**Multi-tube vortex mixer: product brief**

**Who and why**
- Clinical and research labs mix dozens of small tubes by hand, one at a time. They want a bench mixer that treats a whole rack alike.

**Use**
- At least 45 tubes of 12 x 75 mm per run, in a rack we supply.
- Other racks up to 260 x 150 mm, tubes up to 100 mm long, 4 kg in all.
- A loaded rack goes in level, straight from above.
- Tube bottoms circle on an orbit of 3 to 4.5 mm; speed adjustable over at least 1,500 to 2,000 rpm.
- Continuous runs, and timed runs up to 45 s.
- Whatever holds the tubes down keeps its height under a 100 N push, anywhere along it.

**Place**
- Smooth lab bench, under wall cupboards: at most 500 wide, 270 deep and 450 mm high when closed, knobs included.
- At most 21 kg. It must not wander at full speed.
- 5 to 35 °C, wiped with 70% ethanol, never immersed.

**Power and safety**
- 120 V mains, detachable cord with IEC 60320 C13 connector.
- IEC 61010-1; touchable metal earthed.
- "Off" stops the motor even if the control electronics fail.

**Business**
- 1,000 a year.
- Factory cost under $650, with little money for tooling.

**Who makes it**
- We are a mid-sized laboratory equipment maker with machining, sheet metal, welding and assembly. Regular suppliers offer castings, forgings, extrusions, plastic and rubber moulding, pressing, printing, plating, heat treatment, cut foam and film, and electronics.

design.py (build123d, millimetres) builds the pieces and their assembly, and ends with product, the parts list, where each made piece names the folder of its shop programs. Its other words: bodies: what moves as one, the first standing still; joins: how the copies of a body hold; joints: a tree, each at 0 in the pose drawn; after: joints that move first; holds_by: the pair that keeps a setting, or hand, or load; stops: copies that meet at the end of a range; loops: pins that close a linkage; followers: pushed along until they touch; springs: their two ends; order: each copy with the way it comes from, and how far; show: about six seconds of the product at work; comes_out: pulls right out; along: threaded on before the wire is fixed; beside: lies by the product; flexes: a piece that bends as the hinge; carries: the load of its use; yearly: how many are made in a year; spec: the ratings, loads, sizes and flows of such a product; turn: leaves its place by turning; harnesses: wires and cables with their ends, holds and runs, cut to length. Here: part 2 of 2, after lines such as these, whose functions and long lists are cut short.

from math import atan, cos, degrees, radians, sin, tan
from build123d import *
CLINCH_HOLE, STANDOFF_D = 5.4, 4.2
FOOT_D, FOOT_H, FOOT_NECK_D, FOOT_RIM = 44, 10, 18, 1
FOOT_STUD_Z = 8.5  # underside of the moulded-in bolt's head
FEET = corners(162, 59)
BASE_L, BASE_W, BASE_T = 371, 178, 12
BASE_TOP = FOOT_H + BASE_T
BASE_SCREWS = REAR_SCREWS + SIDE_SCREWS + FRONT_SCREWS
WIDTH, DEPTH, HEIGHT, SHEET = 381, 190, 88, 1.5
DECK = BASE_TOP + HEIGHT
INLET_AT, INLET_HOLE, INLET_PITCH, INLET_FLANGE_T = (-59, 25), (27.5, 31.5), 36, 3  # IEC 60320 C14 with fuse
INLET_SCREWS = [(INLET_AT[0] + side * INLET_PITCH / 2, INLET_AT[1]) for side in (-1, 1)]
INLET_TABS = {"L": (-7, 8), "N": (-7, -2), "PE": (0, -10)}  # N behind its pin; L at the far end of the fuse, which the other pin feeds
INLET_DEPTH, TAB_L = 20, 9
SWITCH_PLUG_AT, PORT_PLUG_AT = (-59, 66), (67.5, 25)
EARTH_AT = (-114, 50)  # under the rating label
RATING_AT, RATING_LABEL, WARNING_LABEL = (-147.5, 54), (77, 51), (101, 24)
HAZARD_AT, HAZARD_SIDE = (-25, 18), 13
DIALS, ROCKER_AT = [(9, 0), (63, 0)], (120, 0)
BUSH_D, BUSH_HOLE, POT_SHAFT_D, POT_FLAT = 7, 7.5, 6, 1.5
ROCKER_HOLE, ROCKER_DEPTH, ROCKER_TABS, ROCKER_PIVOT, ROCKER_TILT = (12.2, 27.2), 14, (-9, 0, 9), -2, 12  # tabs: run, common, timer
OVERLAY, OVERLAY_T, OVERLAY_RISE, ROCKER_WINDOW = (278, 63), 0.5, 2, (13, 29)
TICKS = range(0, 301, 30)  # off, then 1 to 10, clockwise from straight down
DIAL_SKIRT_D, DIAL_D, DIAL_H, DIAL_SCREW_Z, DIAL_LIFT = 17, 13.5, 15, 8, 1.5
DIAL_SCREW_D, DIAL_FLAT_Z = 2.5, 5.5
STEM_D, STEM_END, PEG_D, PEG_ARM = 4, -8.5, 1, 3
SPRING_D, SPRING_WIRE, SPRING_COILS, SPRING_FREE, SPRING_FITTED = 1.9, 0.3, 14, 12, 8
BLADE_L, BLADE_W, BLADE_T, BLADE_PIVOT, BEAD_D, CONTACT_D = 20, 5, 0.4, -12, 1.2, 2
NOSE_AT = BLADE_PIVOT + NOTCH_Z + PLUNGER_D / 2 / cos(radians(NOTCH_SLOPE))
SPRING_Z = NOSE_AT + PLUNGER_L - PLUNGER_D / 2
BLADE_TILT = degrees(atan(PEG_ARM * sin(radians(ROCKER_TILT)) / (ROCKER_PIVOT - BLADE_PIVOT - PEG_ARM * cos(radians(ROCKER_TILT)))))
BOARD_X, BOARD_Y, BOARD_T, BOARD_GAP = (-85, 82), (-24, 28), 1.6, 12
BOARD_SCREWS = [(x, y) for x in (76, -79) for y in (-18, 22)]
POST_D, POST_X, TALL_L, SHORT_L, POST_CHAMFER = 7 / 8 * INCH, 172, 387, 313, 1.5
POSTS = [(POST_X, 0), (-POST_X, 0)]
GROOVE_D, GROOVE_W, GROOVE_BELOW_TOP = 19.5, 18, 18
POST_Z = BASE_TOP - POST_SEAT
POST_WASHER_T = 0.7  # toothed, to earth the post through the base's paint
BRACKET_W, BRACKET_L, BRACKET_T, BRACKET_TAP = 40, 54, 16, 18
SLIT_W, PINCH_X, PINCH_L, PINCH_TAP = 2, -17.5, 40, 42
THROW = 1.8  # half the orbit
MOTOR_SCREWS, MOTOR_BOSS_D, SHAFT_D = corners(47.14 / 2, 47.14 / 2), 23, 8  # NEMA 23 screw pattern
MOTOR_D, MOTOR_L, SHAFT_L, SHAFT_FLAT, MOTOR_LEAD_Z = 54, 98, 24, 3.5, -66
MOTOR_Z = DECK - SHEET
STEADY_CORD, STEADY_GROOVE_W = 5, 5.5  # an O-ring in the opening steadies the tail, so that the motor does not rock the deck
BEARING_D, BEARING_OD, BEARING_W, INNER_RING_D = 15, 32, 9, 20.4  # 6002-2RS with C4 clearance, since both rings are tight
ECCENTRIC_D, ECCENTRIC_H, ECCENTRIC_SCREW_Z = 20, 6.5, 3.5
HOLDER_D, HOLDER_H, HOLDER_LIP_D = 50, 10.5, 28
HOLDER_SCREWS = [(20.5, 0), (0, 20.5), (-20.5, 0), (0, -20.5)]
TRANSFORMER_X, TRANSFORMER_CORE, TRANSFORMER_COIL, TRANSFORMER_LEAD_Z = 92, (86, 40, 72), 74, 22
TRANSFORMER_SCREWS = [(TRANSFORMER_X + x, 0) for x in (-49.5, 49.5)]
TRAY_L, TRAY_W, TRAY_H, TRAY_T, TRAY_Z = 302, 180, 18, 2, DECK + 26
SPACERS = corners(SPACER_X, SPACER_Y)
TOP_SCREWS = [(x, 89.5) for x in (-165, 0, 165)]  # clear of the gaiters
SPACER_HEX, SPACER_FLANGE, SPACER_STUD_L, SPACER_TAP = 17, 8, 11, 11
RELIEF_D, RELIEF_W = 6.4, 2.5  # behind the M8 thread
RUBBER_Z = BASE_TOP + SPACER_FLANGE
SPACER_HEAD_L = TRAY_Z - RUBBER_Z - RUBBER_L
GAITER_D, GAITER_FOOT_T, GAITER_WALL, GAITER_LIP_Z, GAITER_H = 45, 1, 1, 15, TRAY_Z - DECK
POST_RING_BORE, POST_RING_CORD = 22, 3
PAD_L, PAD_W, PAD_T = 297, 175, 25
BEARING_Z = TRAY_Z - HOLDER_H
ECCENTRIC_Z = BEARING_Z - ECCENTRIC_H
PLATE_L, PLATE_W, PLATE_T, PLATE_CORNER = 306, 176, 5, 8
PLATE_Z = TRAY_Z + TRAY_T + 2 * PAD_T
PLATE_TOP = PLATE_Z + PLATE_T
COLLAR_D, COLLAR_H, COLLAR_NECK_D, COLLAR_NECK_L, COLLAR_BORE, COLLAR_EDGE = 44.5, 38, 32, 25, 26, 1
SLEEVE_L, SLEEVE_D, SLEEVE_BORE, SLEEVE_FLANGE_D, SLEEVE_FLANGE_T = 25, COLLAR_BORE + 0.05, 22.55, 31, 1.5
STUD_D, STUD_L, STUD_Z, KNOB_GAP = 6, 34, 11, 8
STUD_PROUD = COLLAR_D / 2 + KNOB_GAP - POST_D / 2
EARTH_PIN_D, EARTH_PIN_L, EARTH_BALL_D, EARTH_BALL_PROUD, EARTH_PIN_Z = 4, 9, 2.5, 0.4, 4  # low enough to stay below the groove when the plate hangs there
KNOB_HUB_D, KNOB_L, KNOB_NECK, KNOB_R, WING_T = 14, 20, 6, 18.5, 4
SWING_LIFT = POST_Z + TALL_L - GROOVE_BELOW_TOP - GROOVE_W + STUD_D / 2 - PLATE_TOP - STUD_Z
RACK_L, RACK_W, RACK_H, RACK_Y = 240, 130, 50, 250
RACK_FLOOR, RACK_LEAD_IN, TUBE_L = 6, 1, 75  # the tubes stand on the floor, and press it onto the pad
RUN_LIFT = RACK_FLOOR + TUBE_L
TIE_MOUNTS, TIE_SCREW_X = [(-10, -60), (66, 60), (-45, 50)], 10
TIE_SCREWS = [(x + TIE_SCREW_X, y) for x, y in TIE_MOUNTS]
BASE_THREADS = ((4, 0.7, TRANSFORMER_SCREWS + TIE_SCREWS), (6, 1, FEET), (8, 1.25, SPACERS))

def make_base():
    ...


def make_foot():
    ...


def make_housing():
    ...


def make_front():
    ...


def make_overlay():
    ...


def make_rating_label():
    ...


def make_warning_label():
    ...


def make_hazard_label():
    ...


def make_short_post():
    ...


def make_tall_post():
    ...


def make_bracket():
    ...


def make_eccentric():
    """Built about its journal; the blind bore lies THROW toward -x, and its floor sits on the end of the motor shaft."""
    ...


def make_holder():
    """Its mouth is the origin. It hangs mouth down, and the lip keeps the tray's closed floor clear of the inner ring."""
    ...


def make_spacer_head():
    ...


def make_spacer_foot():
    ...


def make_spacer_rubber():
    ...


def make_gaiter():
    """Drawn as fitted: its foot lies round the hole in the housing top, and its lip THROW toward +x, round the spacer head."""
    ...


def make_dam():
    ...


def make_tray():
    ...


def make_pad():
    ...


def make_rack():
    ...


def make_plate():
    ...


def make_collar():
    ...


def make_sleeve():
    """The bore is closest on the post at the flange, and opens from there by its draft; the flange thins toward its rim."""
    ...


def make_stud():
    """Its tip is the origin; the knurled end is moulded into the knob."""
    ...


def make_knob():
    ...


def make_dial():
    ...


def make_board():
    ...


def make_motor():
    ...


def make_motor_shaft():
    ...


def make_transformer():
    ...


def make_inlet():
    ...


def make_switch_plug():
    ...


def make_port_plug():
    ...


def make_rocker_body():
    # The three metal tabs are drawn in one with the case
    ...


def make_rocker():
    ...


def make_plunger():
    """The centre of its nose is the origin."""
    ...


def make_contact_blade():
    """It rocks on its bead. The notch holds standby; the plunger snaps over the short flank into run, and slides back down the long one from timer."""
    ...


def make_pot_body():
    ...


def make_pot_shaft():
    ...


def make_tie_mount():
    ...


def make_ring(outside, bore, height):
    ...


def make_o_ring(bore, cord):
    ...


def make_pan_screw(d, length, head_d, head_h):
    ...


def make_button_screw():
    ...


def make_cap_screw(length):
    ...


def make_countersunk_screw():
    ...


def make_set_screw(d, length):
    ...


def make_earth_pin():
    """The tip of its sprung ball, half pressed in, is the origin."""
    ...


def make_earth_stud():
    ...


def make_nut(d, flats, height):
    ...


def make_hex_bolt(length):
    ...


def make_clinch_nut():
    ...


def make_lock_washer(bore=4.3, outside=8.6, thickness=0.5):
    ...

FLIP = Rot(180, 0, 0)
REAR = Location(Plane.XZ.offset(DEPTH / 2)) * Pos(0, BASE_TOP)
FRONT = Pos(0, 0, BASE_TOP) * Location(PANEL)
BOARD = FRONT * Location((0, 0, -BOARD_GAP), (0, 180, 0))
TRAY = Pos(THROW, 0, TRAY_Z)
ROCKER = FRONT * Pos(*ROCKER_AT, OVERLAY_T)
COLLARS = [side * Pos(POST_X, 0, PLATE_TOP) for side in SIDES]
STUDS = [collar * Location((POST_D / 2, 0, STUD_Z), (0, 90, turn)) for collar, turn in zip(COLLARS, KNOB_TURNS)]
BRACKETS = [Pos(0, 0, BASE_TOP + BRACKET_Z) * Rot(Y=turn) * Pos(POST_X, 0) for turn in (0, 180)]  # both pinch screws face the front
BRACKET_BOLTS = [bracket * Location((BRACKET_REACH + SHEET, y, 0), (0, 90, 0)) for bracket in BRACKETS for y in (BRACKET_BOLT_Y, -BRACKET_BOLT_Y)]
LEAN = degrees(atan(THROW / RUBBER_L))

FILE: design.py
if __name__ == "__main__":
    foot, foot_stud, clinch_nut, lock_washer, sleeve, pad = make_foot(), make_hex_bolt(12), make_clinch_nut(), make_lock_washer(), make_sleeve(), make_pad()
    pan_screw, washer = make_pan_screw(4, 10, 8, 3.1), make_ring(12, 6.4, 1.6)
    assembly = Compound(children=[
        Pos(0, 0, BASE_TOP) * make_base(),  # Base plate-1
        Pos(0, 0, BASE_TOP - BASE_T / 2) * make_o_ring(MOTOR_D, STEADY_CORD),  # Motor steady ring-1
        *[Pos(p) * foot for p in FEET],  # Suction foot
        *[Pos(*p, FOOT_STUD_Z) * FLIP * foot_stud for p in FEET],  # Foot stud
        Pos(0, 0, BASE_TOP) * make_housing(),  # Main housing-1
        Pos(0, 0, BASE_TOP) * make_front(),  # Front housing-1
        *[Pos(*p, BASE_TOP + SHEET) * clinch_nut for p in BASE_SCREWS],  # Clinch nut
        *[Pos(*p, DECK - 2 * SHEET) * FLIP * clinch_nut for p in TOP_SCREWS],  # Clinch nut
        *[Pos(*p, FOOT_H) * FLIP * lock_washer for p in BASE_SCREWS],  # Lock washer
        *[Pos(*p, DECK) * lock_washer for p in TOP_SCREWS],  # Lock washer
        *[Pos(*p, FOOT_H - 0.5) * FLIP * make_pan_screw(4, 20, 8, 3.1) for p in BASE_SCREWS],  # Base screw
        *[Pos(*p, DECK + 0.5) * pan_screw for p in TOP_SCREWS],  # Pan screw
        *[TRAY * Pos(*p, TRAY_T) * pan_screw for p in SPACERS + HOLDER_SCREWS],  # Pan screw
        *[Pos(*p, BASE_TOP + 1.5) * pan_screw for p in TRANSFORMER_SCREWS + TIE_SCREWS],  # Pan screw
        Pos(TRANSFORMER_X, 0, BASE_TOP) * make_transformer(),  # Transformer-1
        *[Pos(*p, BASE_TOP) * make_tie_mount() for p in TIE_MOUNTS],  # Tie mount
        REAR * Pos(INLET_AT) * make_inlet(),  # Mains inlet-1
        *[REAR * Pos(*p, INLET_FLANGE_T) * make_countersunk_screw() for p in INLET_SCREWS],  # Inlet screw
        REAR * Pos(EARTH_AT) * FLIP * make_earth_stud(),  # Earth stud-1
        *[REAR * Pos(*EARTH_AT, -SHEET - z) * FLIP * lock_washer for z in (0, 4.7)],  # Lock washer
        *[REAR * Pos(*EARTH_AT, -SHEET - z) * FLIP * make_nut(4, 7, 3.2) for z in (0.5, 5.2)],  # Earth nut
        REAR * Pos(SWITCH_PLUG_AT) * Rot(X=90) * make_switch_plug(),  # Switch hole plug-1
        REAR * Pos(PORT_PLUG_AT) * Rot(X=90) * make_port_plug(),  # Port hole plug-1
        REAR * Pos(RATING_AT) * make_rating_label(),  # Rating label-1
        REAR * Pos(HAZARD_AT) * make_hazard_label(),  # Hazard label-1
        FRONT * make_overlay(),  # Overlay-1
        ROCKER * make_rocker_body(),  # Rocker switch-1
        ROCKER * make_rocker(),  # Rocker-1
        ROCKER * Pos(0, 0, NOSE_AT) * make_plunger(),  # Rocker plunger-1
        ROCKER * Pos(0, 0, SPRING_Z) * make_ring(SPRING_D, SPRING_D - 2 * SPRING_WIRE, SPRING_FITTED),  # Rocker spring-1
        ROCKER * Pos(0, 0, BLADE_PIVOT) * make_contact_blade(),  # Contact blade-1
        BOARD * make_board(),  # Control board-1
        *[BOARD * Pos(*p, -BOARD_GAP) * make_ring(STANDOFF_D, 3, BOARD_GAP) for p in BOARD_SCREWS],  # Standoff
        *[BOARD * Pos(*p, BOARD_T) * make_pan_screw(3, 8, 5.6, 2.4) for p in BOARD_SCREWS],  # Board screw
        *[FRONT * Pos(*p, -SHEET) * make_pot_body() for p in DIALS],  # Potentiometer
        *[FRONT * Pos(*p, -SHEET) * make_pot_shaft() for p in DIALS],  # Potentiometer shaft
        *[FRONT * Pos(*p, OVERLAY_T) * make_nut(BUSH_D, 10, 2) for p in DIALS],  # Bush nut
        *[FRONT * Pos(*p, DIAL_LIFT) * make_dial() for p in DIALS],  # Dial
        *[FRONT * Location((x, y + POT_FLAT + 5, DIAL_LIFT + DIAL_SCREW_Z), (-90, 0, 0)) * make_set_screw(DIAL_SCREW_D, 5) for x, y in DIALS],  # Dial screw
        Pos(*POSTS[0], POST_Z) * make_tall_post(),  # Tall post-1
        Pos(*POSTS[1], POST_Z) * make_short_post(),  # Short post-1
        *[Pos(*p, FOOT_H) * FLIP * make_lock_washer(6.4, 11, POST_WASHER_T) for p in POSTS],  # Post washer
        *[Pos(*p, FOOT_H - POST_WASHER_T) * FLIP * make_hex_bolt(20) for p in POSTS],  # Post bolt
        *[bracket * make_bracket() for bracket in BRACKETS],  # Post bracket
        *[bracket * Location((PINCH_X, BRACKET_L / 2, 0), (-90, 0, 0)) * make_cap_screw(PINCH_L) for bracket in BRACKETS],  # Pinch screw
        *[bolt * washer for bolt in BRACKET_BOLTS],  # Bracket washer
        *[bolt * Pos(0, 0, 1.6) * make_hex_bolt(16) for bolt in BRACKET_BOLTS],  # Bracket bolt
        Pos(0, 0, MOTOR_Z) * make_motor(),  # Motor-1
        Pos(0, 0, MOTOR_Z) * make_motor_shaft(),  # Motor shaft-1
        *[Pos(*p, DECK) * make_button_screw() for p in MOTOR_SCREWS],  # Motor screw
        Pos(THROW, 0, ECCENTRIC_Z) * make_eccentric(),  # Eccentric-1
        Location((SHAFT_FLAT + 8, 0, ECCENTRIC_Z + ECCENTRIC_SCREW_Z), (0, 90, 0)) * make_set_screw(4, 8),  # Eccentric screw-1
        Pos(THROW, 0, BEARING_Z) * make_ring(INNER_RING_D, BEARING_D, BEARING_W),  # Bearing inner ring-1
        Pos(THROW, 0, BEARING_Z) * make_ring(BEARING_OD, INNER_RING_D + 0.1, BEARING_W),  # Bearing outer ring-1
        Pos(THROW, 0, BEARING_Z) * FLIP * make_holder(),  # Bearing holder-1
        TRAY * make_tray(),  # Tray-1
        *[Pos(*p, RUBBER_Z) * make_spacer_foot() for p in SPACERS],  # Spacer foot
        *[Pos(*p, RUBBER_Z) * Rot(Y=LEAN) * make_spacer_rubber() for p in SPACERS],  # Spacer rubber
        *[TRAY * Pos(*p, -SPACER_HEAD_L) * make_spacer_head() for p in SPACERS],  # Spacer head
        TRAY * Pos(0, 0, TRAY_T) * pad,  # Pad-1
        Pos(0, 0, PLATE_Z - PAD_T) * pad,  # Pad-2
        Pos(0, 0, PLATE_Z) * make_plate(),  # Support plate-1
        Pos(0, 0, PLATE_TOP) * make_warning_label(),  # Warning label-1
        *[collar * make_collar() for collar in COLLARS],  # Collar
        *[collar * Location((0, POST_D / 2 + 0.02, EARTH_PIN_Z), (-90, 0, 0)) * make_earth_pin() for collar in COLLARS],  # Earth pin
        *[collar * Pos(0, 0, COLLAR_H) * sleeve for collar in COLLARS],  # Sleeve
        *[collar * Pos(0, 0, -COLLAR_NECK_L) * FLIP * sleeve for collar in COLLARS],  # Sleeve
        *[Pos(*p, DECK + SLEEVE_FLANGE_T) * FLIP * sleeve for p in POSTS],  # Sleeve
        *[Pos(*p, DECK + SLEEVE_L + POST_RING_CORD / 2) * make_o_ring(POST_RING_BORE, POST_RING_CORD) for p in POSTS],  # Post ring
        *[Pos(*p, DECK) * make_gaiter() for p in SPACERS],  # Gaiter
        Pos(0, 0, DECK) * make_dam(),  # Motor dam-1
        *[stud * make_stud() for stud in STUDS],  # Knob stud
        *[stud * Pos(0, 0, STUD_PROUD) * make_knob() for stud in STUDS],  # Clamp knob
        Pos(0, RACK_Y) * make_rack(),  # Tube rack-1
    ])


def made(folder, material, finish, **more):
    return {"folder": folder, "material": material, "finish": finish, **more}


def copies(name, *numbers):
    return [f"{name}-{n}" for n in numbers]


def thread(male, d, pitch, start, end):
    return {"male": male, "d": d, "pitch": pitch, "from": start, "to": end}


def point(place, *local):
    return list((place * Pos(*local)).position)


def way(place, *local):
    return list((place * Pos(*local)).position - place.position)


def put(names, direction, travel):
    return {"put": [names] if isinstance(names, str) else names, "from": direction, "travel": travel}


def group(name, first, *steps):
    return {"group": name, "steps": [{"put": [first] if isinstance(first, str) else first}, *steps]}


def inlet_tab(pin):
    return point(REAR * Pos(INLET_AT), *INLET_TABS[pin], -INLET_DEPTH - TAB_L)


def rocker_tab(n):
    return point(ROCKER, 0, ROCKER_TABS[n], -ROCKER_DEPTH - TAB_L)


def transformer_leads(side):
    return {"on": "Transformer-1", "by": "lead", "at": [TRANSFORMER_X + 14 * side, side * TRANSFORMER_COIL / 2, BASE_TOP + TRANSFORMER_LEAD_Z], "out": [0, side, 0], "row": RIGHT, "pitch": 6}


def tie(n):
    return {"tie": f"Tie mount-{n}", "at": [*TIE_MOUNTS[n - 1], BASE_TOP + 10.5], "along": RIGHT}


def act(name, joint, grip, at, by, curve):
    return {"act": name, "joint": joint, "from": curve[0][0], "to": curve[-1][0], "grip": grip, "at": at, "hold": "Base plate-1", "by": by, "curve": curve, "source": "worked"}


UP, DOWN, BACK, FORE, RIGHT, LEFT = [0, 0, 1], [0, 0, -1], [0, -1, 0], [0, 1, 0], [1, 0, 0], [-1, 0, 0]
OUT, IN = way(FRONT, 0, 0, 1), way(FRONT, 0, 0, -1)
FOUR, TWO = (1, 2, 3, 4), (1, 2)
MOTOR = "permanent-magnet DC motor 24 V 60 W 3000 rpm, ball bearings"
POT = "potentiometer 10k linear, 9 mm, M7 bush, 300 degrees, with a switch that opens at off"
SWITCH = ("rocker switch SPDT on-off-(on), snap-in, 250 V 6 A, operating force 5 N, "
          f"with compression spring: wire {SPRING_WIRE}, outer {SPRING_D}, free length {SPRING_FREE} mm, {SPRING_COILS} active coils, 1.44 N/mm")
CLICK = ["Rocker spring-1", ["Rocker plunger-1", "Contact blade-1"]]
GREY = "#a9aaa2 paint"
UNSCREWED, IN_GROOVE = -180 * (COLLAR_D - POST_D), 180 * (POST_D - GROOVE_D)  # degrees, at 1 mm a turn
KNOB_GRIP, PLATE_GRIP = point(STUDS[1], 0, 0, STUD_PROUD + KNOB_L - 7), [-162, 60, PLATE_TOP - PLATE_T / 2]
LOOSE = {"tall knob": -360, "short knob": -360}

product = {
    "name": "Multi-tube vortex mixer",
    "yearly": 1000,
    "pieces": {
        "Base plate": made("base", "mild steel S235", "black paint", threads=[thread(False, d, pitch, [*p, 0], [*p, -BASE_T]) for d, pitch, places in BASE_THREADS for p in places]),
        "Suction foot": made("foot", "rubber NBR", "black rubber"),
        "Main housing": made("housing", "stainless steel 304", GREY, threads=[thread(False, 3, 0.5, [x, -DEPTH / 2, z], [x, SHEET - DEPTH / 2, z]) for x, z in INLET_SCREWS]),
        "Front housing": made("front", "stainless steel 304", GREY),
        "Overlay": made("overlay", "polyester film", "#1f5c99 plastic"),
        "Rating label": made("rating_label", "polyester film", "white plastic"),
        "Warning label": made("warning_label", "polyester film", "white plastic"),
        "Hazard label": made("hazard_label", "polyester film", "#e0c020 plastic"),
        "Control board": made("board", "FR4", "green plastic"),  # the controller's firmware is left out
        "Dial": made("dial", "ABS", "black plastic"),
        "Tall post": made("tall_post", "stainless steel 303", "stainless steel"),
        "Short post": made("short_post", "stainless steel 303", "stainless steel"),
        "Post bracket": made("bracket", "aluminium 6061-T6", "aluminium", threads=[thread(False, 5, 0.8, [PINCH_X, -SLIT_W / 2, 0], [PINCH_X, BRACKET_L / 2 - PINCH_TAP, 0])]),
        "Eccentric": made("eccentric", "free-cutting steel 11SMnPb30", "blackened steel"),
        "Bearing holder": made("holder", "aluminium 6061-T6", "aluminium"),
        "Tray": made("tray", "aluminium 5052-H32", "black paint"),
        "Spacer foot": made("spacer_foot", "aluminium 6061-T6", "aluminium", threads=[thread(True, 8, 1.25, [0, 0, -SPACER_FLANGE - RELIEF_W], [0, 0, -SPACER_FLANGE - SPACER_STUD_L])]),
        "Spacer rubber": made("spacer_rubber", "rubber NR", "black rubber"),
        "Spacer head": made("spacer_head", "aluminium 6061-T6", "aluminium"),
        "Gaiter": made("gaiter", "rubber NR", "black rubber"),
        "Motor dam": made("dam", "rubber NR", "black rubber"),
        "Pad": made("pad", "foam", "#b01e24 foam"),
        "Support plate": made("plate", "mild steel S235", "black paint"),
        "Collar": made("collar", "mild steel S235", "black paint", threads=[thread(False, STUD_D, 1, [COLLAR_D / 2, 0, STUD_Z], [COLLAR_BORE / 2, 0, STUD_Z]),
                                                                               thread(False, EARTH_PIN_D, 0.7, [0, COLLAR_D / 2, EARTH_PIN_Z], [0, COLLAR_BORE / 2, EARTH_PIN_Z])]),
        "Sleeve": made("sleeve", "acetal (POM)", "black plastic"),
        "Knob stud": made("stud", "free-cutting steel 11SMnPb30", "zinc steel", threads=[thread(True, STUD_D, 1, [0, 0, 0], [0, 0, STUD_PROUD - 1])]),
        "Clamp knob": made("knob", "PA6-GF30", "black plastic"),
        "Tube rack": made("rack", "foam", "#3f6fb5 foam"),
        "Motor": {"bought": MOTOR, "finish": "black paint", "material": "steel", "grams": 1150, "threads": [thread(False, 4, 0.7, [*p, 0], [*p, -7]) for p in MOTOR_SCREWS]},
        "Motor shaft": {"bought": MOTOR, "finish": "blackened steel", "material": "steel", "grams": 18},
        "Transformer": {"bought": "safety transformer 120 V to 18 V 130 VA with thermal fuse and leads", "finish": "grey paint", "material": "steel", "grams": 2000},
        "Mains inlet": {"bought": "IEC 60320 C14 inlet 250 V 10 A with fuse drawer and 5 x 20 quick fuse 5 A", "finish": "black plastic", "material": "PA6 V0", "grams": 18},
        "Switch hole plug": {"bought": "snap-in blanking plug for a 27.5 x 12.5 hole, recessed face", "finish": "black plastic", "material": "PA6 V0", "grams": 2},
        "Port hole plug": {"bought": "snap-in blanking plug for a 27.5 x 12.5 hole, flat face", "finish": "black plastic", "material": "PA6 V0", "grams": 2},
        "Rocker switch": {"bought": SWITCH, "finish": "black plastic", "material": "PA6", "grams": 7},
        "Rocker": {"bought": SWITCH, "finish": "black plastic", "material": "PA6", "grams": 2},
        "Rocker plunger": {"bought": SWITCH, "finish": "white plastic", "material": "acetal (POM)", "grams": 0.03},
        "Rocker spring": {"bought": SWITCH, "finish": "steel", "material": "spring steel", "grams": 0.05},
        "Contact blade": {"bought": SWITCH, "finish": "silver", "material": "brass C260", "grams": 0.5},
        "Potentiometer": {"bought": POT, "finish": "zinc steel", "material": "zinc", "grams": 5, "threads": [thread(True, BUSH_D, 0.75, [0, 0, 0], [0, 0, 5])]},
        "Potentiometer shaft": {"bought": POT, "finish": "aluminium", "material": "aluminium", "grams": 2},
        "Bush nut": {"bought": "potentiometer nut M7 x 0.75", "finish": "zinc steel", "material": "steel", "grams": 1, "threads": [thread(False, BUSH_D, 0.75, [0, 0, 0], [0, 0, 2])]},
        "Tie mount": {"bought": "screw-fixed cable tie mount 20 x 10, for M4", "finish": "white plastic", "material": "PA6", "grams": 1},
        "Lock washer": {"bought": "toothed lock washer DIN 6797 A 4.3", "finish": "zinc steel", "material": "steel", "grams": 0.13},
        "Bearing inner ring": {"bought": "BEARING 6002"},
        "Bearing outer ring": {"bought": "BEARING 6002"},
        "Motor steady ring": {"bought": f"ORING {MOTOR_D}x{STEADY_CORD}", "material": "rubber NBR"},
        "Post ring": {"bought": f"ORING {POST_RING_BORE}x{POST_RING_CORD}", "material": "rubber NBR"},
        "Foot stud": {"bought": "ISO4017 M6x12"},
        "Clinch nut": {"bought": "CLINCH M4"},  # nuts, stud and standoffs are of the hardened kind for stainless sheet
        "Base screw": {"bought": "ISO7045 M4x20"},
        "Pan screw": {"bought": "ISO7045 M4x10"},
        "Inlet screw": {"bought": "cross-recess countersunk screw ISO 7046 M3 x 10", "finish": "zinc steel", "material": "steel", "grams": 0.7, "threads": [thread(True, 3, 0.5, [0, 0, -2], [0, 0, -10])]},
        "Earth stud": {"bought": "STUD M4x12"},
        "Earth nut": {"bought": "ISO4032 M4"},
        "Earth pin": {"bought": "spring plunger M4 x 9 with steel ball 2.5, stroke 0.8, 3 N, with locking patch", "finish": "zinc steel", "material": "steel", "grams": 0.8,
                      "threads": [thread(True, EARTH_PIN_D, 0.7, [0, 0, EARTH_BALL_PROUD], [0, 0, EARTH_BALL_PROUD + EARTH_PIN_L])]},
        "Standoff": {"bought": "STANDOFF M3x12"},
        "Board screw": {"bought": "ISO7045 M3x8"},
        "Dial screw": {"bought": "ISO4026 M2.5x5"},
        "Post washer": {"bought": "toothed lock washer DIN 6797 A 6.4", "finish": "zinc steel", "material": "steel", "grams": 0.3},
        "Post bolt": {"bought": "ISO4017 M6x20"},
        "Pinch screw": {"bought": f"ISO4762 M5x{PINCH_L}"},
        "Bracket washer": {"bought": "ISO7089 M6"},
        "Bracket bolt": {"bought": "ISO4017 M6x16"},
        "Motor screw": {"bought": "ISO7380 M4x8", "finish": "blackened steel"},
        "Eccentric screw": {"bought": "ISO4026 M4x8"},
    },
    "bodies": {
        "frame": ["Base plate-1"],
        "rotor": ["Motor shaft-1", "Eccentric-1", "Eccentric screw-1", "Bearing inner ring-1"],
        "tray": ["Tray-1", "Bearing holder-1", "Bearing outer ring-1", "Pad-1", *copies("Spacer head", *FOUR), *copies("Pan screw", *range(4, 12))],
        **{f"spacer {n}": [f"Spacer rubber-{n}"] for n in FOUR},
        **{f"gaiter {n}": [f"Gaiter-{n}"] for n in FOUR},
        "plate": ["Support plate-1", "Pad-2", "Warning label-1", *copies("Collar", *TWO), *copies("Earth pin", *TWO), *copies("Sleeve", *FOUR)],
        "tall knob": ["Knob stud-1", "Clamp knob-1"],
        "short knob": ["Knob stud-2", "Clamp knob-2"],
        "speed dial": ["Dial-1", "Dial screw-1", "Potentiometer shaft-1"],
        "time dial": ["Dial-2", "Dial screw-2", "Potentiometer shaft-2"],
        "rocker": ["Rocker-1", "Rocker spring-1"],
        "plunger": ["Rocker plunger-1"],
        "blade": ["Contact blade-1"],
    },
    "joins": [
        *[[f"Suction foot-{n}", f"Foot stud-{n}", "overmould"] for n in FOUR],
        *[[f"Spacer rubber-{n}", f"Spacer {end}-{n}", "overmould"] for n in FOUR for end in ("foot", "head")],
        *[[f"Clamp knob-{n}", f"Knob stud-{n}", "overmould"] for n in TWO],
        *[[name, "Main housing-1", "press"] for name in ("Earth stud-1", *copies("Clinch nut", *range(1, 8)))],
        *[[name, "Front housing-1", "press"] for name in copies("Clinch nut", *range(8, 14)) + copies("Standoff", *FOUR)],
        *[[name, "Main housing-1", "snap"] for name in ("Switch hole plug-1", "Port hole plug-1")],
        *[[name, "Main housing-1", "glue"] for name in ("Rating label-1", "Hazard label-1")],
        *[[name, "Support plate-1", "glue"] for name in ("Pad-2", "Warning label-1")],
        *[[name, "Support plate-1", "weld"] for name in copies("Collar", *TWO)],  # TIG fillets from below, in a spacing jig; the seats are bored afterwards
        *[[f"Sleeve-{n + k}", f"Collar-{n}", "snap"] for n in TWO for k in (0, 2)],
        *[[name, "Main housing-1", "rests"] for name in copies("Sleeve", 5, 6)],  # bedded in sealant
        *[[name, "Main housing-1", "glue"] for name in ("Motor dam-1", *copies("Gaiter", *FOUR))],
        ["Post ring-1", "Tall post-1", "press"],
        ["Post ring-2", "Short post-1", "press"],
        *[[name, "Control board-1", "solder"] for name in copies("Potentiometer", *TWO)],
        ["Post bracket-1", "Tall post-1", "clamp"],
        ["Post bracket-2", "Short post-1", "clamp"],
        ["Overlay-1", "Front housing-1", "glue"],
        ["Rocker switch-1", "Front housing-1", "snap"],
        ["Bearing inner ring-1", "Eccentric-1", "press"],
        ["Bearing outer ring-1", "Bearing holder-1", "press"],
        ["Motor steady ring-1", "Base plate-1", "press"],  # squeezed 15% between its groove and the motor
        ["Pad-1", "Tray-1", "rests"],
        # Threadlocker, on what shakes and has no lock washer, and on the post bolts
        *[[name, "Base plate-1", "glue"] for name in copies("Foot stud", *FOUR) + copies("Spacer foot", *FOUR) + copies("Pan screw", *range(12, 17))],
        *[[name, "Main housing-1", "glue"] for name in copies("Inlet screw", *TWO)],
        *[[f"Pan screw-{n + 3}", f"Spacer head-{n}", "glue"] for n in FOUR],
        *[[name, "Bearing holder-1", "glue"] for name in copies("Pan screw", 8, 9, 10, 11)],
        *[[name, "Motor-1", "glue"] for name in copies("Motor screw", *FOUR)],
        *[[f"Bracket bolt-{n}", f"Post bracket-{(n + 1) // 2}", "glue"] for n in FOUR],
        *[[f"Pinch screw-{n}", f"Post bracket-{n}", "glue"] for n in TWO],
        *[[f"Board screw-{n}", f"Standoff-{n}", "glue"] for n in FOUR],
        ["Post bolt-1", "Tall post-1", "glue"],
        ["Post bolt-2", "Short post-1", "glue"],
        ["Eccentric screw-1", "Eccentric-1", "glue"],
    ],
    "joints": [
        {"name": "motor", "type": "hinge", "on": "frame", "moves": "rotor", "at": [0, 0, MOTOR_Z], "axis": UP},
        {"name": "bearing", "type": "hinge", "on": "rotor", "moves": "tray", "at": [THROW, 0, BEARING_Z + BEARING_W / 2], "axis": UP},
        *[{"name": f"spacer {n}", "type": "hinge", "on": "frame", "moves": f"spacer {n}", "at": [*p, RUBBER_Z], "axis": UP, "flexes": f"Spacer rubber-{n}"} for n, p in zip(FOUR, SPACERS)],
        *[{"name": f"gaiter {n}", "type": "hinge", "on": "frame", "moves": f"gaiter {n}", "at": [*p, DECK], "axis": UP, "flexes": f"Gaiter-{n}"} for n, p in zip(FOUR, SPACERS)],
        {"name": "plate", "type": "turn-slide", "on": "frame", "moves": "plate", "at": [POST_X, 0, PLATE_TOP], "axis": UP, "range": {"slide": [0, 240], "turn": [-180, 180]},
         "after": {**LOOSE, "plate.slide": SWING_LIFT}, "comes_out": True, "holds_by": ["Knob stud-1", "Tall post-1"]},  # the other stud grips the short post too
        {"name": "tall knob", "type": "screw", "on": "plate", "moves": "tall knob", "at": point(STUDS[0], 0, 0, 0), "axis": LEFT, "pitch": 1, "range": [UNSCREWED, IN_GROOVE],
         "after": {"plate.slide": SWING_LIFT}, "comes_out": True},  # below the groove it stops on the post at 0
        {"name": "short knob", "type": "screw", "on": "plate", "moves": "short knob", "at": point(STUDS[1], 0, 0, 0), "axis": RIGHT, "pitch": 1, "range": [UNSCREWED, 0], "comes_out": True},
        *[{"name": name, "type": "hinge", "on": "frame", "moves": f"{name} dial", "at": point(FRONT, *p, 0), "axis": IN, "range": [0, TICKS[-1]], "holds_by": [f"Potentiometer shaft-{n}", f"Potentiometer-{n}"]}
          for n, name, p in zip(TWO, ("speed", "time"), DIALS)],
        # The rocker stays in the middle and at run, and springs back from timer
        {"name": "rocker", "type": "hinge", "on": "frame", "moves": "rocker", "at": point(ROCKER, 0, 0, ROCKER_PIVOT), "axis": RIGHT, "range": [-ROCKER_TILT, ROCKER_TILT], "holds_by": ["Rocker plunger-1", "Contact blade-1"]},
        {"name": "plunger", "type": "slide", "on": "rocker", "moves": "plunger", "at": point(ROCKER, 0, 0, STEM_END), "axis": OUT, "range": [-0.2, 1.4]},
        {"name": "blade", "type": "hinge", "on": "frame", "moves": "blade", "at": point(ROCKER, 0, 0, BLADE_PIVOT), "axis": LEFT, "range": [-BLADE_TILT, BLADE_TILT]},
    ],
    "loops": [
        *[{"between": [f"spacer {n}", "tray"], "at": point(TRAY, *p, -SPACER_HEAD_L), "axis": UP, "flexes": f"Spacer rubber-{n}"} for n, p in zip(FOUR, SPACERS)],
        *[{"between": [f"gaiter {n}", "tray"], "at": point(TRAY, *p, DECK + GAITER_H - TRAY_Z), "axis": UP, "flexes": f"Gaiter-{n}"} for n, p in zip(FOUR, SPACERS)],
        {"between": ["blade", "rocker"], "type": "slot", "at": point(ROCKER, 0, 0, ROCKER_PIVOT - PEG_ARM), "axis": RIGHT, "along": OUT},
    ],
    "followers": [{"joint": "plunger", "between": ["Rocker plunger-1", "Contact blade-1"], "toward": -1}],
    "springs": [{"copy": "Rocker spring-1", "from": ["plunger", point(ROCKER, 0, 0, SPRING_Z)], "to": ["rocker", point(ROCKER, 0, 0, SPRING_Z + SPRING_FITTED)]}],
    "stops": [
        {"joint": "plate.slide", "at": 0, "between": ["Pad-2", "Pad-1"]},
        {"joint": "tall knob", "at": IN_GROOVE, "between": ["Knob stud-1", "Tall post-1"]},
        {"joint": "short knob", "at": 0, "between": ["Knob stud-2", "Short post-1"]},
        *[{"joint": "rocker", "at": end, "between": ["Contact blade-1", "Rocker switch-1"]} for end in (-ROCKER_TILT, ROCKER_TILT)],
    ],
    "order": [
        {"put": ["Base plate-1"]},
        put("Motor steady ring-1", UP, 20),
        # Spacers, feet and clamp knobs are moulded round their inserts, not pushed onto them
        *[group(f"spacer {n}", f"Spacer foot-{n}", put(f"Spacer head-{n}", UP, 20), put(f"Spacer rubber-{n}", RIGHT, 30)) for n in FOUR],
        put([f"@spacer {n}" for n in FOUR], UP, 20),
        put(["Transformer-1", *copies("Tie mount", 1, 2, 3)], UP, 120),
        put(copies("Pan screw", *range(12, 17)), UP, 120),
        # The clinch parts of both housings are pressed into bare metal before the powder coat
        group("housing", "Main housing-1",
              put(copies("Clinch nut", *range(1, 8)), UP, 10),
              put("Earth stud-1", BACK, 20),
              put(["Switch hole plug-1", "Port hole plug-1", "Rating label-1", "Hazard label-1"], BACK, 40),
              put("Lock washer-14", FORE, 20), put("Earth nut-1", FORE, 20), put("Lock washer-15", FORE, 20), put("Earth nut-2", FORE, 20),
              put(["Motor-1", "Motor shaft-1"], DOWN, 120), put(copies("Motor screw", *FOUR), UP, 20)),
        put("@housing", UP, 130),
        put(copies("Lock washer", *range(1, 8)), DOWN, 20), put(copies("Base screw", *range(1, 8)), DOWN, 30),
        # The mains and earth leads are drawn out through the inlet's hole, and pushed onto its tabs outside
        put("Mains inlet-1", BACK, 45), put(copies("Inlet screw", *TWO), BACK, 20),
        # The posts are bolted down first, with the plate on them as a gauge; the brackets follow them and are fixed last
        put(copies("Post bracket", *TWO), FORE, 130), put(["Tall post-1", "Short post-1"], UP, 130),
        put(copies("Post washer", *TWO), DOWN, 20), put(copies("Post bolt", *TWO), DOWN, 30),
        *[put(copies(name, *pair), side, 25) for pair, side in (((1, 2), RIGHT), ((3, 4), LEFT)) for name in ("Bracket washer", "Bracket bolt")],
        put(copies("Pinch screw", *TWO), FORE, 120),
        group("controls", "Control board-1", put(["Potentiometer-1", "Potentiometer shaft-1"], OUT, 20), put(["Potentiometer-2", "Potentiometer shaft-2"], OUT, 20)),
        group("front", "Front housing-1",
              put(copies("Clinch nut", 8, 9, 10), UP, 10), put(copies("Clinch nut", 11, 12, 13), DOWN, 10),
              put(copies("Standoff", *FOUR), OUT, 20), put("Overlay-1", OUT, 20), put(["Rocker switch-1", "Rocker-1", "Rocker plunger-1", "Rocker spring-1", "Contact blade-1"], OUT, 40),
              {"put": ["@controls"], "path": [way(FRONT, 0, 0, -18), [0, -60, 0]]},
              put(copies("Bush nut", *TWO), OUT, 20), put(copies("Board screw", *FOUR), IN, 20),
              put(copies("Dial", *TWO), OUT, 20), put(copies("Dial screw", *TWO), way(FRONT, 0, 1, 0), 20)),
        put("@front", FORE, 60),
        put(copies("Lock washer", 8, 9, 10), DOWN, 20), put(copies("Base screw", 8, 9, 10), DOWN, 30),
        put(copies("Lock washer", 11, 12, 13), UP, 20), put(copies("Pan screw", 1, 2, 3), UP, 20),
        *[group(f"foot {n}", f"Foot stud-{n}", put(f"Suction foot-{n}", DOWN, 20)) for n in FOUR],
        put([f"@foot {n}" for n in FOUR], DOWN, 20),
        put(copies("Sleeve", 5, 6), UP, 300), put(copies("Post ring", *TWO), UP, 300),
        put([*copies("Gaiter", *FOUR), "Motor dam-1"], UP, 40),
        group("drive", "Bearing holder-1", put(["Bearing inner ring-1", "Bearing outer ring-1"], DOWN, 20), put("Eccentric-1", DOWN, 20)),
        put("@drive", UP, 30), put("Eccentric screw-1", RIGHT, 30),
        put("Tray-1", UP, 280), put(copies("Pan screw", *range(4, 12)), UP, 30), put("Pad-1", UP, 280),
        *[group(f"knob {n}", f"Knob stud-{n}", put(f"Clamp knob-{n}", side, 30)) for n, side in zip(TWO, (RIGHT, LEFT))],
        group("plate", "Support plate-1", put(copies("Collar", *TWO), UP, 40), put("Earth pin-1", FORE, 20), put("Earth pin-2", BACK, 20),
              put([*copies("Sleeve", 1, 2), "Warning label-1"], UP, 50), put([*copies("Sleeve", 3, 4), "Pad-2"], DOWN, 50)),
        put("@plate", UP, 250), put("@knob 1", RIGHT, 30), put("@knob 2", LEFT, 30),
        put("Tube rack-1", UP, 60),
    ],
    "harnesses": [
        {"name": "Mains", "after": "Pan screw-14",
         "ends": {"inlet": {"on": "Mains inlet-1", "by": "spade 4.8", "at": inlet_tab("N"), "out": FORE, "pins": {pin: inlet_tab(pin) for pin in ("L", "N")}},
                  "primary": transformer_leads(-1)},
         "holds": {"tie": tie(1)},
         "runs": [["inlet", 110, "tie", 110, "primary"]],
         "wires": [["L", "inlet.L", "primary.1", "AWG18 600 V black", 0.9], ["N", "inlet.N", "primary.2", "AWG18 600 V white", 0.9]]},
        {"name": "Earth", "after": "Earth nut-1",
         "ends": {"inlet": {"on": "Mains inlet-1", "by": "spade 4.8", "at": inlet_tab("PE"), "out": FORE},
                  "stud": {"on": "Earth stud-1", "by": "ring M4", "at": point(REAR, *EARTH_AT, -SHEET - 3.7), "out": RIGHT, "row": FORE}},
         "runs": [["inlet", 110, "stud"]],
         "wires": [["PE", "inlet.1", "stud.1", "AWG18 600 V green-yellow"]]},
        {"name": "Secondary", "after": "Pan screw-15",
         "ends": {"secondary": transformer_leads(1), "board": {"board": "Control board-1", "ref": "J1"}},
         "holds": {"tie": tie(2)},
         "runs": [["secondary", 60, "tie", 100, "board"]],
         "wires": [["AC1", "secondary.1", "board.1", "AWG18 yellow", 5.6], ["AC2", "secondary.2", "board.2", "AWG18 yellow", 5.6]]},
        {"name": "Motor leads", "after": "@housing",
         "ends": {"motor": {"on": "Motor-1", "by": "lead", "at": [-MOTOR_D / 2 - 3, 0, MOTOR_Z + MOTOR_LEAD_Z], "out": LEFT, "row": FORE, "pitch": 2.5},
                  "board": {"board": "Control board-1", "ref": "J2"}},
         "holds": {"tie": tie(3)},
         "runs": [["motor", 75, "tie", 108, "board"]],
         "wires": [["VMOT", "motor.1", "board.1", "AWG20 red", 3.3], ["MOTOR", "motor.2", "board.3", "AWG20 black", 3.3]]},
        {"name": "Rocker leads", "after": "@controls",
         "ends": {"board": {"board": "Control board-1", "ref": "J3"},
                  "rocker": {"on": "Rocker switch-1", "by": "spade 4.8", "at": rocker_tab(1), "out": IN, "pins": {str(n + 1): rocker_tab(n) for n in range(3)}}},
         "runs": [["board", 75, "rocker"]],
         "wires": [[net, f"board.{n}", f"rocker.{n}", f"AWG22 {colour}", 0.01] for n, net, colour in ((1, "SW_RUN", "orange"), (2, "GND", "black"), (3, "SW_TIMER", "blue"))]},
    ],
    "beside": ["Tube rack-1"],
    "carries": [{"on": ["Pad-1"], "newtons": 45}],

    "spec": {
        "size": [None, None, POST_Z + TALL_L], "grams": 18500, "volts": 120, "watts": 100, "rpm": 2400, "range_c": [4, 40], "wetted": [], "meets": ["ethanol"],
        "mates": [["Tube rack-1", "12x75 hole"]],
        "loads": [{"on": "Support plate-1", "newtons": 110, "way": DOWN, "at": [0, 0, PLATE_TOP]}, {"joint": "motor", "newton_metres": 0.19},
                  {"on": "Bearing holder-1", "newtons": 380, "way": RIGHT, "at": [THROW + HOLDER_D / 2, 0, BEARING_Z + BEARING_W / 2]}],  # 4.5 kg of tubes at top speed
        "acts": [
            act("loosen clamp knob", "short knob", "Clamp knob-2", KNOB_GRIP, [["Knob stud-2", "Short post-1"], ["Knob stud-2", "Collar-2"]], [[0, 800], [-20, 10], [-360, 10]]),
            act("lift", "plate.slide", "Support plate-1", PLATE_GRIP, ["weight", ["Sleeve-1", "Tall post-1"]], [[0, 36], [SWING_LIFT, 36]]),
            act("run stud into groove", "tall knob", "Clamp knob-1", point(STUDS[0], 0, 0, STUD_PROUD + KNOB_L - 7), ["drag of the free thread"], [[-360, 10], [360, 10]]),
            act("swing plate aside", "plate.turn", "Support plate-1", PLATE_GRIP, [["Sleeve-1", "Tall post-1"], "drag of the overhanging weight on sleeves and stud"], [[0, 2], [5, 1.4], [90, 1.4]]),
            {"act": "tube from hole", "mate": "tube 12x75", "hold": "Tube rack-1", "by": ["weight"], "curve": [[0, 0.2], [RACK_H - RACK_FLOOR, 0.1]], "source": "worked"},
            {"act": "set loaded rack on the pad", "mate": "tube rack", "hold": "Base plate-1", "by": ["weight"], "curve": [[0, 6], [PLATE_Z - PAD_T, 6]], "source": "worked"},
            act("lower plate", "plate.slide", "Support plate-1", PLATE_GRIP, ["weight", ["Sleeve-1", "Tall post-1"]], [[SWING_LIFT, -30], [RUN_LIFT, -30]]),
            act("tighten clamp knob", "short knob", "Clamp knob-2", KNOB_GRIP, [["Knob stud-2", "Short post-1"], ["Knob stud-2", "Collar-2"]], [[-360, 10], [-20, 10], [0, 1200]]),
            *[act("knob detent", name, f"Dial-{n}", point(FRONT, *p, DIAL_LIFT + 10), ["grease", "the bought potentiometer's click at off"], [[0, 10], [15, 30], [30, 10], [TICKS[-1], 10]])
              for n, name, p in zip(TWO, ("speed", "time"), DIALS)],
            act("key press", "rocker", "Rocker-1", point(ROCKER, 0, 9, 6.5), CLICK, [[0, 5], [3, 2.4], [8, 0], [ROCKER_TILT, -1.3]]),
            act("key press", "rocker", "Rocker-1", point(ROCKER, 0, -9, 6.5), CLICK, [[0, 5], [-6, 3.6], [-ROCKER_TILT, 2.3]]),
        ],
    },
    "show": [
        {"move": LOOSE, "seconds": 0.4},
        {"move": {"plate.slide": SWING_LIFT}, "seconds": 0.8},
        {"move": {"tall knob": 360}, "seconds": 0.3},
        {"move": {"plate.turn": 60}, "seconds": 0.6},
        {"move": {"plate.turn": 0}, "seconds": 0.6},
        {"move": LOOSE, "seconds": 0.3},
        {"move": {"plate.slide": RUN_LIFT}, "seconds": 0.5},
        {"move": dict.fromkeys(LOOSE, 0), "seconds": 0.4},
        {"move": {"speed": 180, "rocker": ROCKER_TILT}, "seconds": 0.4},
        {"move": {"motor": 2880}, "seconds": 2.2, "steady": True},
    ],
}
